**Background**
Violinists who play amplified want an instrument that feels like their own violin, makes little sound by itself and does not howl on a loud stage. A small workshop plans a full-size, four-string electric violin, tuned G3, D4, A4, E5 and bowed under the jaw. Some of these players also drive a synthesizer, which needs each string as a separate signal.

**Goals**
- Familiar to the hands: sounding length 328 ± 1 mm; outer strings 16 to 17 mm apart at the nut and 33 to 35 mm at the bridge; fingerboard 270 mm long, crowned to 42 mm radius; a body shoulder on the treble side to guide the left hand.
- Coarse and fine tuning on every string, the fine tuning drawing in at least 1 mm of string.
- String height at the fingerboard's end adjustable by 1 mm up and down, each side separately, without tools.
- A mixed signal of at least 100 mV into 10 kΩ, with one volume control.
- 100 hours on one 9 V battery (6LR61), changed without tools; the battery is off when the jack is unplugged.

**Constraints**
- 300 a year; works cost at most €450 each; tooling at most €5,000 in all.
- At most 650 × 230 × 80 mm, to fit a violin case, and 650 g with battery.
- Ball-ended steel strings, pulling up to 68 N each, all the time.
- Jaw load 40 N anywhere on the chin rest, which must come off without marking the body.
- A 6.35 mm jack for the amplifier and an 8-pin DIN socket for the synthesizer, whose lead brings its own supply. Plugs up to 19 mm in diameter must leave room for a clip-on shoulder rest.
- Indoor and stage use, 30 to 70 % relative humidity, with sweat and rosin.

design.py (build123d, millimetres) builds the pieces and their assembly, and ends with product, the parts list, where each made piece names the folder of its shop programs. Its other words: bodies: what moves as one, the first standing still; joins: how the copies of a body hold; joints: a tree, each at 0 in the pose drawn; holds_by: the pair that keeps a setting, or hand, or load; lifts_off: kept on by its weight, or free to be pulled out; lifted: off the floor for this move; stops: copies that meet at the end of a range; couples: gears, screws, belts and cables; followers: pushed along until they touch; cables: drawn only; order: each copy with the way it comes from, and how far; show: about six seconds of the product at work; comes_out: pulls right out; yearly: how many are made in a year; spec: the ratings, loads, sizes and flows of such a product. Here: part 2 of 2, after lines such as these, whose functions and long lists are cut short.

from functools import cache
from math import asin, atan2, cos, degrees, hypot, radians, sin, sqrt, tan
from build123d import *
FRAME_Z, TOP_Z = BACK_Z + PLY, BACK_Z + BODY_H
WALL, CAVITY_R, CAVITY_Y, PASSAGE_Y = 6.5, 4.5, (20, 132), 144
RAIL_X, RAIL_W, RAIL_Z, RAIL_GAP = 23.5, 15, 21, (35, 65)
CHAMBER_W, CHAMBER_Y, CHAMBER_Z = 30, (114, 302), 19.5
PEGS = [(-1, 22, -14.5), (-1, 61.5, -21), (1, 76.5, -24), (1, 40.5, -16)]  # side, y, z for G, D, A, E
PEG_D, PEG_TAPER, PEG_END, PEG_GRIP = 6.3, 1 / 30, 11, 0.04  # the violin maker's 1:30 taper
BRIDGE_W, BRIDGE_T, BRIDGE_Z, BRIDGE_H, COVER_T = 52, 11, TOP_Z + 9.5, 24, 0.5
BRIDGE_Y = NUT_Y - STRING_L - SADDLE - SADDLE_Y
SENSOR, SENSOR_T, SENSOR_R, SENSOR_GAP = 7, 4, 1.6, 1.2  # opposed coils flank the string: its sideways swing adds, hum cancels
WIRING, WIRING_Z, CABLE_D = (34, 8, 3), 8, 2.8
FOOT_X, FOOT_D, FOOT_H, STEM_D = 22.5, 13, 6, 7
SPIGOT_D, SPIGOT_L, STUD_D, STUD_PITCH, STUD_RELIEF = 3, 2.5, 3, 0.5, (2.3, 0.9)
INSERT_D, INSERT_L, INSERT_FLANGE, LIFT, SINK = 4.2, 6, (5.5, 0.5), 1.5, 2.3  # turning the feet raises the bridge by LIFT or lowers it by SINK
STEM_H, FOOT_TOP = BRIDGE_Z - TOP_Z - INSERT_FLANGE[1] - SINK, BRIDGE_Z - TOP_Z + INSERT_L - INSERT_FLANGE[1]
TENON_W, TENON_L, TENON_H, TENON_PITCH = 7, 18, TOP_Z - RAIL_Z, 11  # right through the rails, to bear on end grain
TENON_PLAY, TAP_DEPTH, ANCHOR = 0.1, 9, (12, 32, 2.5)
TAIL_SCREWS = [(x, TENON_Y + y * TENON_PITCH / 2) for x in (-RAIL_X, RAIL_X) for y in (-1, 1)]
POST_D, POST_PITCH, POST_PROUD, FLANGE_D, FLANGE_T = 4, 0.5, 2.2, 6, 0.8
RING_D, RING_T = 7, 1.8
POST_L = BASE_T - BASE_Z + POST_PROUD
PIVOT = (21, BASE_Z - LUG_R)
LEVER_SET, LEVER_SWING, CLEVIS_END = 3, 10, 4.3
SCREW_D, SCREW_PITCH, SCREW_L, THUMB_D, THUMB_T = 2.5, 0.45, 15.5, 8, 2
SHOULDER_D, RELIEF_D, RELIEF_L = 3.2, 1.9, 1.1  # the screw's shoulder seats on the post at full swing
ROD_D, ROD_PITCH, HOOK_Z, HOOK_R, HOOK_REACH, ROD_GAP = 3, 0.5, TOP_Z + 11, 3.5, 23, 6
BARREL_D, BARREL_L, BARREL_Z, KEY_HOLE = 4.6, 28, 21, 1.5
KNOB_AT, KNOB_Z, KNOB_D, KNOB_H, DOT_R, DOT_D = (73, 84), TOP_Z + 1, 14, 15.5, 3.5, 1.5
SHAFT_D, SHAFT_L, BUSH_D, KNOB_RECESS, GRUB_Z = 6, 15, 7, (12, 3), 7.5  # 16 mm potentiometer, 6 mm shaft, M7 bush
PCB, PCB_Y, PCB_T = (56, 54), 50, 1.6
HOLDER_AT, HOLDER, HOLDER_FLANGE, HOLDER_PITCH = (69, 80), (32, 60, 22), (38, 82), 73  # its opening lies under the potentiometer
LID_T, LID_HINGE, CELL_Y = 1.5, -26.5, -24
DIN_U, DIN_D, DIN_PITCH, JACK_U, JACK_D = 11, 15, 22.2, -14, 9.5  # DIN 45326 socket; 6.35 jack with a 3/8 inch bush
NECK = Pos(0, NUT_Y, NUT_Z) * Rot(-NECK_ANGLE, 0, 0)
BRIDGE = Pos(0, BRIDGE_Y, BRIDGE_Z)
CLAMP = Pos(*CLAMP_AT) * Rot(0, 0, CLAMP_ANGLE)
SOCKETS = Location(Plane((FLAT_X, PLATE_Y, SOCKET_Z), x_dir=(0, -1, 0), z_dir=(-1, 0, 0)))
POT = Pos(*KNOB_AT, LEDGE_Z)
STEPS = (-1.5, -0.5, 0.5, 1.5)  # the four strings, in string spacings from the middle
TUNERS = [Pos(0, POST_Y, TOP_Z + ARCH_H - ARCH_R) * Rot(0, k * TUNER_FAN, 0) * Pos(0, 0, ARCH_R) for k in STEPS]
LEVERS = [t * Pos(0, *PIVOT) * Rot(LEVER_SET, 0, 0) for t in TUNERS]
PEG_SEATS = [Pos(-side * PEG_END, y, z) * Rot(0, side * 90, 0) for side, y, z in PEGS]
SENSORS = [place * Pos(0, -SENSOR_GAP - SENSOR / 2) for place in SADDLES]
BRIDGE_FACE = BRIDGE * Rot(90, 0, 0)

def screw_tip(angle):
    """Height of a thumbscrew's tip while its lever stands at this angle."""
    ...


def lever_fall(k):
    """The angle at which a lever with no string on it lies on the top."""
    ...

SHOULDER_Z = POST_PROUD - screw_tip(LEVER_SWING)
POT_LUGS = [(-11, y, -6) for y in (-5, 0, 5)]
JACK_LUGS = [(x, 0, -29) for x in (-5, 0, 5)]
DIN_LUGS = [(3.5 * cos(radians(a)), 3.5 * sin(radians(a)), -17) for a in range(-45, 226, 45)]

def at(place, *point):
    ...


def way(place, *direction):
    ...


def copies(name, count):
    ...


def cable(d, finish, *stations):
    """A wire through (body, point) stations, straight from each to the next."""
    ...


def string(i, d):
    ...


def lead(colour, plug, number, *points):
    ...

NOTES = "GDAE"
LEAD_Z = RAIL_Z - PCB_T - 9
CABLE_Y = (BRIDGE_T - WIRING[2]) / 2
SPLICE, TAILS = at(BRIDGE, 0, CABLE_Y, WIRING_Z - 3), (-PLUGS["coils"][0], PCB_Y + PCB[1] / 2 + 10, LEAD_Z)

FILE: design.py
leads = [
    # one screened four-core cable; its screen is the coils' return, and earths the bridge's cover
    cable(CABLE_D, "black rubber", ("bridge", SPLICE), *[("body", p) for p in ((0, BRIDGE_Y + CABLE_Y, CHAMBER_Z + 5), (0, CAVITY_Y[1], CHAMBER_Z + 5), TAILS)]),
    *[cable(0.5, "black plastic", *[("bridge", p) for p in (at(BRIDGE_FACE * place, x, -SENSOR / 2, -CABLE_Y), at(BRIDGE_FACE * place, x, -SENSOR / 2 - 1.5, -CABLE_Y), SPLICE)])
      for place in SENSORS for x in (-0.5, 0.5)],
    cable(0.5, "steel", ("bridge", SPLICE), ("bridge", at(BRIDGE, 0, BRIDGE_T / 2, WIRING_Z))),
    *[lead("black", "coils", n, TAILS) for n in range(1, 6)],
    *[lead(colour, "battery", n, (HOLDER_AT[0] - HOLDER[0] / 2, HOLDER_AT[1] + CELL_Y + 3 * n, LEAD_Z)) for n, colour in ((1, "red"), (2, "black"))],
    *[lead("grey", "din", n + 1, at(SOCKETS, DIN_U + x, y, z - 8), at(SOCKETS, DIN_U + x, y, z)) for n, (x, y, z) in enumerate(DIN_LUGS)],
    *[lead("blue", "jack", n + 1, (-45, 30 + n, LEAD_Z - 2), at(SOCKETS, JACK_U + x, y, z - 6 - n), at(SOCKETS, JACK_U + x, y, z)) for n, (x, y, z) in enumerate(JACK_LUGS)],
    *[lead("yellow", "volume", n + 1, (40, PCB_Y + 15 + n, LEAD_Z + 4), at(POT, x - 14, y, z), at(POT, x, y, z)) for n, (x, y, z) in enumerate(POT_LUGS)],
    lead("green", "volume", 4, (RAIL_X, TAIL_SCREWS[2][1] - 8, LEAD_Z + 4), (RAIL_X, TAIL_SCREWS[2][1] - 3.2, RAIL_Z - ANCHOR[2])),  # earths the strings and the screening paint
]


def made(name, material, finish, **more):
    return {name: {"folder": name.lower().replace(" ", "_"), "material": material, "finish": finish, **more}}


def thread(male, d, pitch, start, end):
    return {"male": male, "d": d, "pitch": pitch, "from": [0, 0, start], "to": [0, 0, end]}


def put(names, direction, travel):
    return {"put": names if isinstance(names, list) else [names], "from": direction, "travel": travel}


UP, DOWN, BASS, HEADWARD = (0, 0, 1), (0, 0, -1), (-1, 0, 0), (0, 1, 0)
EBONY, BLACK = "#1d1a1c ebony", "#232024 anodised aluminium"
SCREW_RANGE = [360 * (z - screw_tip(LEVER_SET)) / SCREW_PITCH for z in (screw_tip(LEVER_SWING), POST_PROUD + 1)]
IN_BRIDGE = [*copies("Bridge insert", 2), *copies("Saddle", 4), *copies("Pickup coil", 4), "Bridge cover-1"]
product = {
    "name": "Electric violin",
    "yearly": 300,
    "pieces": {
        # conductive paint inside frame, top, back and hatch screens the circuit; the plywood is poplar, maple-faced on top and back
        **made("Frame", "spruce", "maple"), **made("Top", "plywood", "#dca56a maple"), **made("Back", "plywood", "maple"), **made("Hatch", "plywood", "black paint"),
        **made("Neck", "maple", "maple"), **made("Fingerboard", "rosewood", EBONY), **made("Nut", "rosewood", EBONY), **made("Peg", "rosewood", EBONY),
        **made("Bridge", "walnut", "walnut"), **made("Bridge cover", "brass C260", "black paint"), **made("Saddle", "brass C260", "brass"),
        **made("Bridge foot", "aluminium 6061-T6", BLACK, threads=[thread(True, STUD_D, STUD_PITCH, STEM_H + STUD_RELIEF[1], FOOT_TOP)]),
        **made("Anchor plate", "aluminium 5052-H32", "aluminium"), **made("Tailpiece", "aluminium 6061-T6", BLACK, threads=[
            {"male": False, "d": 3, "pitch": 0.5, "from": [x, y, -TENON_H], "to": [x, y, TAP_DEPTH - TENON_H]} for x, y in TAIL_SCREWS]),
        **made("Tuner base", "free-cutting steel 11SMnPb30", "blackened steel"), **made("Tuner lever", "steel C45", "blackened steel"),
        **made("Tuner post", "brass C360", "gold", threads=[thread(True, POST_D, POST_PITCH, 2, POST_L), thread(False, SCREW_D, SCREW_PITCH, -FLANGE_T, POST_L)]),
        **made("Tuner nut", "brass C360", "gold", threads=[thread(False, POST_D, POST_PITCH, 0, RING_T)]),
        **made("Tuner screw", "free-cutting steel 11SMnPb30", "gold", threads=[thread(True, SCREW_D, SCREW_PITCH, 0, SHOULDER_Z - RELIEF_L)]),
        **made("Chin rest", "rosewood", EBONY), **made("Pad", "cork", "cork"), **made("Rest pad", "cork", "cork"),
        # hooks and studs are of cold-drawn rod
        **made("Clamp hook", "stainless steel 304", "stainless steel", threads=[thread(True, ROD_D, ROD_PITCH, BARREL_Z + ROD_GAP / 2, BARREL_Z + BARREL_L / 2 + 2)]),
        # the stud's thread and the barrel's lower one are left hand
        **made("Clamp barrel", "brass C360", "chrome", threads=[thread(False, ROD_D, ROD_PITCH, s * KEY_HOLE, s * BARREL_L / 2) for s in (-1, 1)]),
        **made("Clamp stud", "stainless steel 304", "stainless steel", threads=[thread(True, ROD_D, ROD_PITCH, 5, BARREL_Z - ROD_GAP / 2)]),
        **made("Clamp bracket", "stainless steel 304", "stainless steel"), **made("Knob", "aluminium 6061-T6", BLACK),
        **made("Socket plate", "aluminium 5052-H32", BLACK), **made("Preamp", "FR4", "green plastic"),
        "Hatch screw": {"bought": "WOOD 2.5x12"}, "Preamp screw": {"bought": "TAPPING 2.2x9.5"}, "Plate screw": {"bought": "TAPPING 2.2x9.5"},
        "Tailpiece screw": {"bought": "ISO4762 M3x10"}, "Holder screw": {"bought": "WOOD 2.5x12"}, "Tuner pin": {"bought": "ISO2338 2.5x6"},
        "Bridge insert": {"bought": "flanged knurled brass insert M3 x 6", "finish": "brass", "material": "brass", "grams": 0.4, "threads": [thread(False, STUD_D, STUD_PITCH, 0, INSERT_L)]},
        "Knob screw": {"bought": "ISO4026 M3x5"}, "DIN screw": {"bought": "ISO7045 M2.5x4"},
        "String ball": {"bought": "ball end of a steel violin string", "finish": "brass", "material": "brass", "grams": 0.3},
        "Pickup coil": {"bought": "potted hum-cancelling magnetic pickup for one string, twin coil, 7 x 7 x 4, 400 ohm", "finish": "black plastic", "grams": 1},
        "Potentiometer": {"bought": "potentiometer 16 mm 10k log", "finish": "zinc steel", "grams": 5, "threads": [thread(True, BUSH_D, 0.75, 0, 6.5)]},
        "Potentiometer shaft": {"bought": "potentiometer 16 mm 10k log", "finish": "aluminium", "grams": 1},
        "Potentiometer washer": {"bought": "toothed lock washer 7.2 x 11 x 0.5", "finish": "zinc steel", "grams": 0.2},
        "Potentiometer nut": {"bought": "panel nut M7x0.75", "finish": "zinc steel", "grams": 0.7, "threads": [thread(False, BUSH_D, 0.75, 0, 2)]},
        "Jack": {"bought": "stereo jack socket 6.35 mm", "finish": "black plastic", "grams": 9, "threads": [thread(True, JACK_D, 0.794, 0, 6)]},
        "Jack nut": {"bought": "panel nut 3/8-32", "finish": "chrome", "grams": 1, "threads": [thread(False, JACK_D, 0.794, 0, 2.4)]},
        "DIN socket": {"bought": "8-pin DIN panel socket", "finish": "zinc steel", "grams": 6},
        **{name: {"bought": "9 V battery box with latching lid, cell clip, spring contacts and leads", "finish": "black plastic", "grams": grams}
           for name, grams in (("Battery holder", 11), ("Battery lid", 4))},
        "Battery": {"bought": "9 V alkaline battery 6LR61", "finish": "dark grey paint", "grams": 45},
    },
    "bodies": {
        "body": ["Frame-1"], "knob": ["Knob-1", "Knob screw-1", "Potentiometer shaft-1"], "battery lid": ["Battery lid-1", "Battery-1"],
        "bridge": ["Bridge-1", *IN_BRIDGE], "bass foot": ["Bridge foot-1"], "treble foot": ["Bridge foot-2"],
        **{f"peg {note}": [f"Peg-{n}"] for n, note in enumerate(NOTES, 1)},
        **{f"screw {note}": [f"Tuner screw-{n}"] for n, note in enumerate(NOTES, 1)},
        # a ball is the end of its string, whose pull holds it in the lever's notch
        **{f"lever {note}": [f"Tuner lever-{n}", f"String ball-{n}"] for n, note in enumerate(NOTES, 1)},
    },
    "joins": [
        *[[name, "Frame-1", "glue"] for name in ("Top-1", "Back-1", "Neck-1")], ["Fingerboard-1", "Neck-1", "glue"], ["Nut-1", "Neck-1", "glue"],
        *[[name, "Bridge-1", "glue"] for name in IN_BRIDGE],
        *[[f"Tuner pin-{n}", f"Tuner base-{n}", "press"] for n in range(1, 5)],
        ["Rest pad-1", "Chin rest-1", "glue"], ["Pad-1", "Clamp bracket-1", "glue"],
        *[[name, "Chin rest-1", "glue"] for name in copies("Clamp hook", 2)], *[[name, "Clamp bracket-1", "solder"] for name in copies("Clamp stud", 2)],
        ["Battery-1", "Battery lid-1", "clamp"],
    ],

    "joints": [
        {"name": "volume", "type": "hinge", "on": "body", "moves": "knob", "at": (*KNOB_AT, KNOB_Z), "axis": UP, "range": [-150, 150],
         "holds_by": ["Potentiometer-1", "Potentiometer shaft-1"]},
        {"name": "battery", "type": "hinge", "on": "body", "moves": "battery lid", "at": at(Pos(*HOLDER_AT), 0, LID_HINGE, LID_T), "axis": BASS, "range": [0, 80],
         "holds_by": ["Battery holder-1", "Battery lid-1"], "lifted": True},
        # the strings press the bridge and its feet down with about 80 N
        {"name": "action", "type": "slide", "on": "body", "moves": "bridge", "at": at(BRIDGE, 0, 0, 0), "axis": UP, "range": [-SINK, LIFT], "comes_out": True},
        *[{"name": f"{side} height", "type": "hinge", "on": "body", "moves": f"{side} foot", "at": (x, BRIDGE_Y, TOP_Z), "axis": UP, "lifts_off": True,
           "range": [-360 * LIFT / STUD_PITCH, 360 * SINK / STUD_PITCH]} for side, x in (("bass", -FOOT_X), ("treble", FOOT_X))],
        *[{"name": f"tune {note}", "type": "turn-slide", "on": "body", "moves": f"peg {note}", "at": at(NECK * seat, 0, 0, PEG_END), "axis": way(seat, *UP),
           "range": [0, 2 * PEG_END + 2], "comes_out": True, "holds_by": [f"Peg-{n}", "Neck-1"]} for n, (note, seat) in enumerate(zip(NOTES, PEG_SEATS), 1)],
        *[{"name": f"fine {note}", "type": "screw", "on": "body", "moves": f"screw {note}", "at": at(t, 0, 0, 0), "axis": way(t, *UP), "pitch": SCREW_PITCH,
           "range": SCREW_RANGE, "comes_out": True} for note, t in zip(NOTES, TUNERS)],
        *[{"name": f"rock {note}", "type": "hinge", "on": "body", "moves": f"lever {note}", "at": at(t, 0, *PIVOT), "axis": way(t, 1, 0, 0),
           "range": [-LEVER_SET, lever_fall(k) - LEVER_SET]} for note, t, k in zip(NOTES, TUNERS, STEPS)],
    ],
    "couples": [{"follows": "action", "drive": "bass height", "ratio": -STUD_PITCH / 360, "between": ["Bridge insert-1", "Bridge foot-1"]},
                {"follows": "treble height", "drive": "action", "ratio": -360 / STUD_PITCH, "between": ["Bridge foot-2", "Bridge insert-2"]}],
    "stops": [{"joint": "action", "at": -SINK, "between": ["Bridge insert-1", "Bridge foot-1"]}] + [stop for n, (note, k) in enumerate(zip(NOTES, STEPS), 1) for stop in (
        {"joint": f"fine {note}", "at": SCREW_RANGE[0], "between": [f"Tuner screw-{n}", f"Tuner post-{n}"]},
        {"joint": f"rock {note}", "at": -LEVER_SET, "between": [f"Tuner lever-{n}", f"Tuner post-{n}"]},
        {"joint": f"rock {note}", "at": lever_fall(k) - LEVER_SET, "between": [f"Tuner lever-{n}", "Top-1"]})],
    # no spring or weight: the string's pull holds each lever against its screw
    "followers": [{"joint": f"rock {note}", "between": [f"Tuner lever-{n}", f"Tuner screw-{n}"], "toward": -1} for n, note in enumerate(NOTES, 1)],
    "cables": [*[string(i, d) for i, d in enumerate((0.8, 0.65, 0.45, 0.3))], *leads],
    "order": [
        {"put": ["Frame-1"]}, put("Top-1", UP, 20), put("Back-1", DOWN, 20),
        {"group": "neck", "steps": [{"put": ["Neck-1"]}, put("Fingerboard-1", UP, 20), put("Nut-1", way(NECK, *UP), 20)]}, put("@neck", way(NECK, *UP), 50),
        {"group": "tailpiece", "steps": [{"put": ["Tailpiece-1"]}, *[step for n, t in enumerate(TUNERS, 1) for step in (
            {"group": f"tuner {n}", "steps": [{"put": [f"Tuner base-{n}"]}, put(f"Tuner post-{n}", way(t, *DOWN), 15), put(f"Tuner lever-{n}", way(LEVERS[n - 1], *DOWN), 25),
                                              put(f"Tuner pin-{n}", way(t, 1, 0, 0), 10)]},
            {"put": [f"@tuner {n}"], "path": [way(t, 0, 0, -5), (0, 40, 0)]}, put(f"Tuner nut-{n}", way(t, *UP), 15), put(f"Tuner screw-{n}", way(t, *UP), 25))]]},
        put("@tailpiece", UP, 30), put(copies("Anchor plate", 2), DOWN, 30), put(copies("Tailpiece screw", 4), DOWN, 45),
        put(["Potentiometer-1", "Potentiometer shaft-1"], DOWN, 55), put("Potentiometer washer-1", UP, 25), put("Potentiometer nut-1", UP, 25),
        {"group": "sockets", "steps": [{"put": ["Socket plate-1"]}, put("Jack-1", (1, 0, 0), 15), put("Jack nut-1", BASS, 15), put("DIN socket-1", BASS, 25),
                                       put(copies("DIN screw", 2), BASS, 15)]},
        put("@sockets", BASS, 50), put(copies("Plate screw", 2), BASS, 30),
        put("Preamp-1", DOWN, 30), put(copies("Preamp screw", 4), DOWN, 40), put("Battery holder-1", DOWN, 30), put(copies("Holder screw", 2), DOWN, 20),
        {"group": "bridge", "steps": [{"put": ["Bridge-1"]}, put(copies("Bridge insert", 2), DOWN, 10), put(copies("Saddle", 4), HEADWARD, 15),
                                      put(copies("Pickup coil", 4), HEADWARD, 10), put("Bridge cover-1", HEADWARD, 10), put(copies("Bridge foot", 2), DOWN, 15)]},
        put("@bridge", UP, 30),
        *[put(f"Peg-{n}", (side, 0, 0), 45) for n, (side, _, _) in enumerate(PEGS, 1)],
        *[{"put": [f"String ball-{n}"], "path": [way(place, 0, -2.5, 0), way(place, 0, 0, 20)]} for n, place in enumerate(LEVERS, 1)],
        # the lid stays on its hinge and is swung open for the cell
        {"group": "cell", "steps": [{"put": ["Battery lid-1"]}, put("Battery-1", HEADWARD, 55)]}, put("@cell", DOWN, 30),
        put("Hatch-1", DOWN, 10), put(copies("Hatch screw", 4), DOWN, 20),
        put("Knob-1", UP, 25), put("Knob screw-1", way(Rot(0, 0, 20), 0, 1, 0), 12),
        {"group": "chin rest", "steps": [
            {"put": ["Chin rest-1"]}, put("Rest pad-1", DOWN, 10), put(copies("Clamp hook", 2), way(CLAMP, 0, -1, 0), 30), put(copies("Clamp barrel", 2), DOWN, 20),
            {"group": "bracket", "steps": [{"put": ["Clamp bracket-1"]}, put(copies("Clamp stud", 2), DOWN, 25), put("Pad-1", UP, 25)]}, put("@bracket", DOWN, 25)]},
        put("@chin rest", way(CLAMP, 0, -1, 0), 80),  # it slides on with its barrels slack, and a pin key tightens them
    ],
    "show": [
        {"move": {"tune G.turn": 80, "tune E.turn": -80}, "seconds": 1.2}, {"move": {"tune D.turn": 80, "tune A.turn": -80}, "seconds": 1.2},
        {"move": {f"fine {note}": -1800 for note in NOTES}, "seconds": 2}, {"move": {"volume": -140}, "seconds": 1}, {"move": {"volume": 100}, "seconds": 1},
    ],
    "spec": {"size": [205, None, 72], "grams": 650, "volts": 9,
             "work": [{"drive": "fine E", "by": "finger", "out": "rock E", "travel": LEVER_SWING, "newtons": 800}],
             "loads": [*[{"on": name, "newtons": 68, "way": [0, 0.97, 0.25]} for name in copies("String ball", 4)], {"on": "Bridge-1", "newtons": 95, "way": DOWN},
                       *[{"on": name, "newtons": 68, "way": [0, -0.85, 0.5]} for name in copies("Peg", 4)], {"on": "Chin rest-1", "newtons": 40, "way": DOWN}]},
}
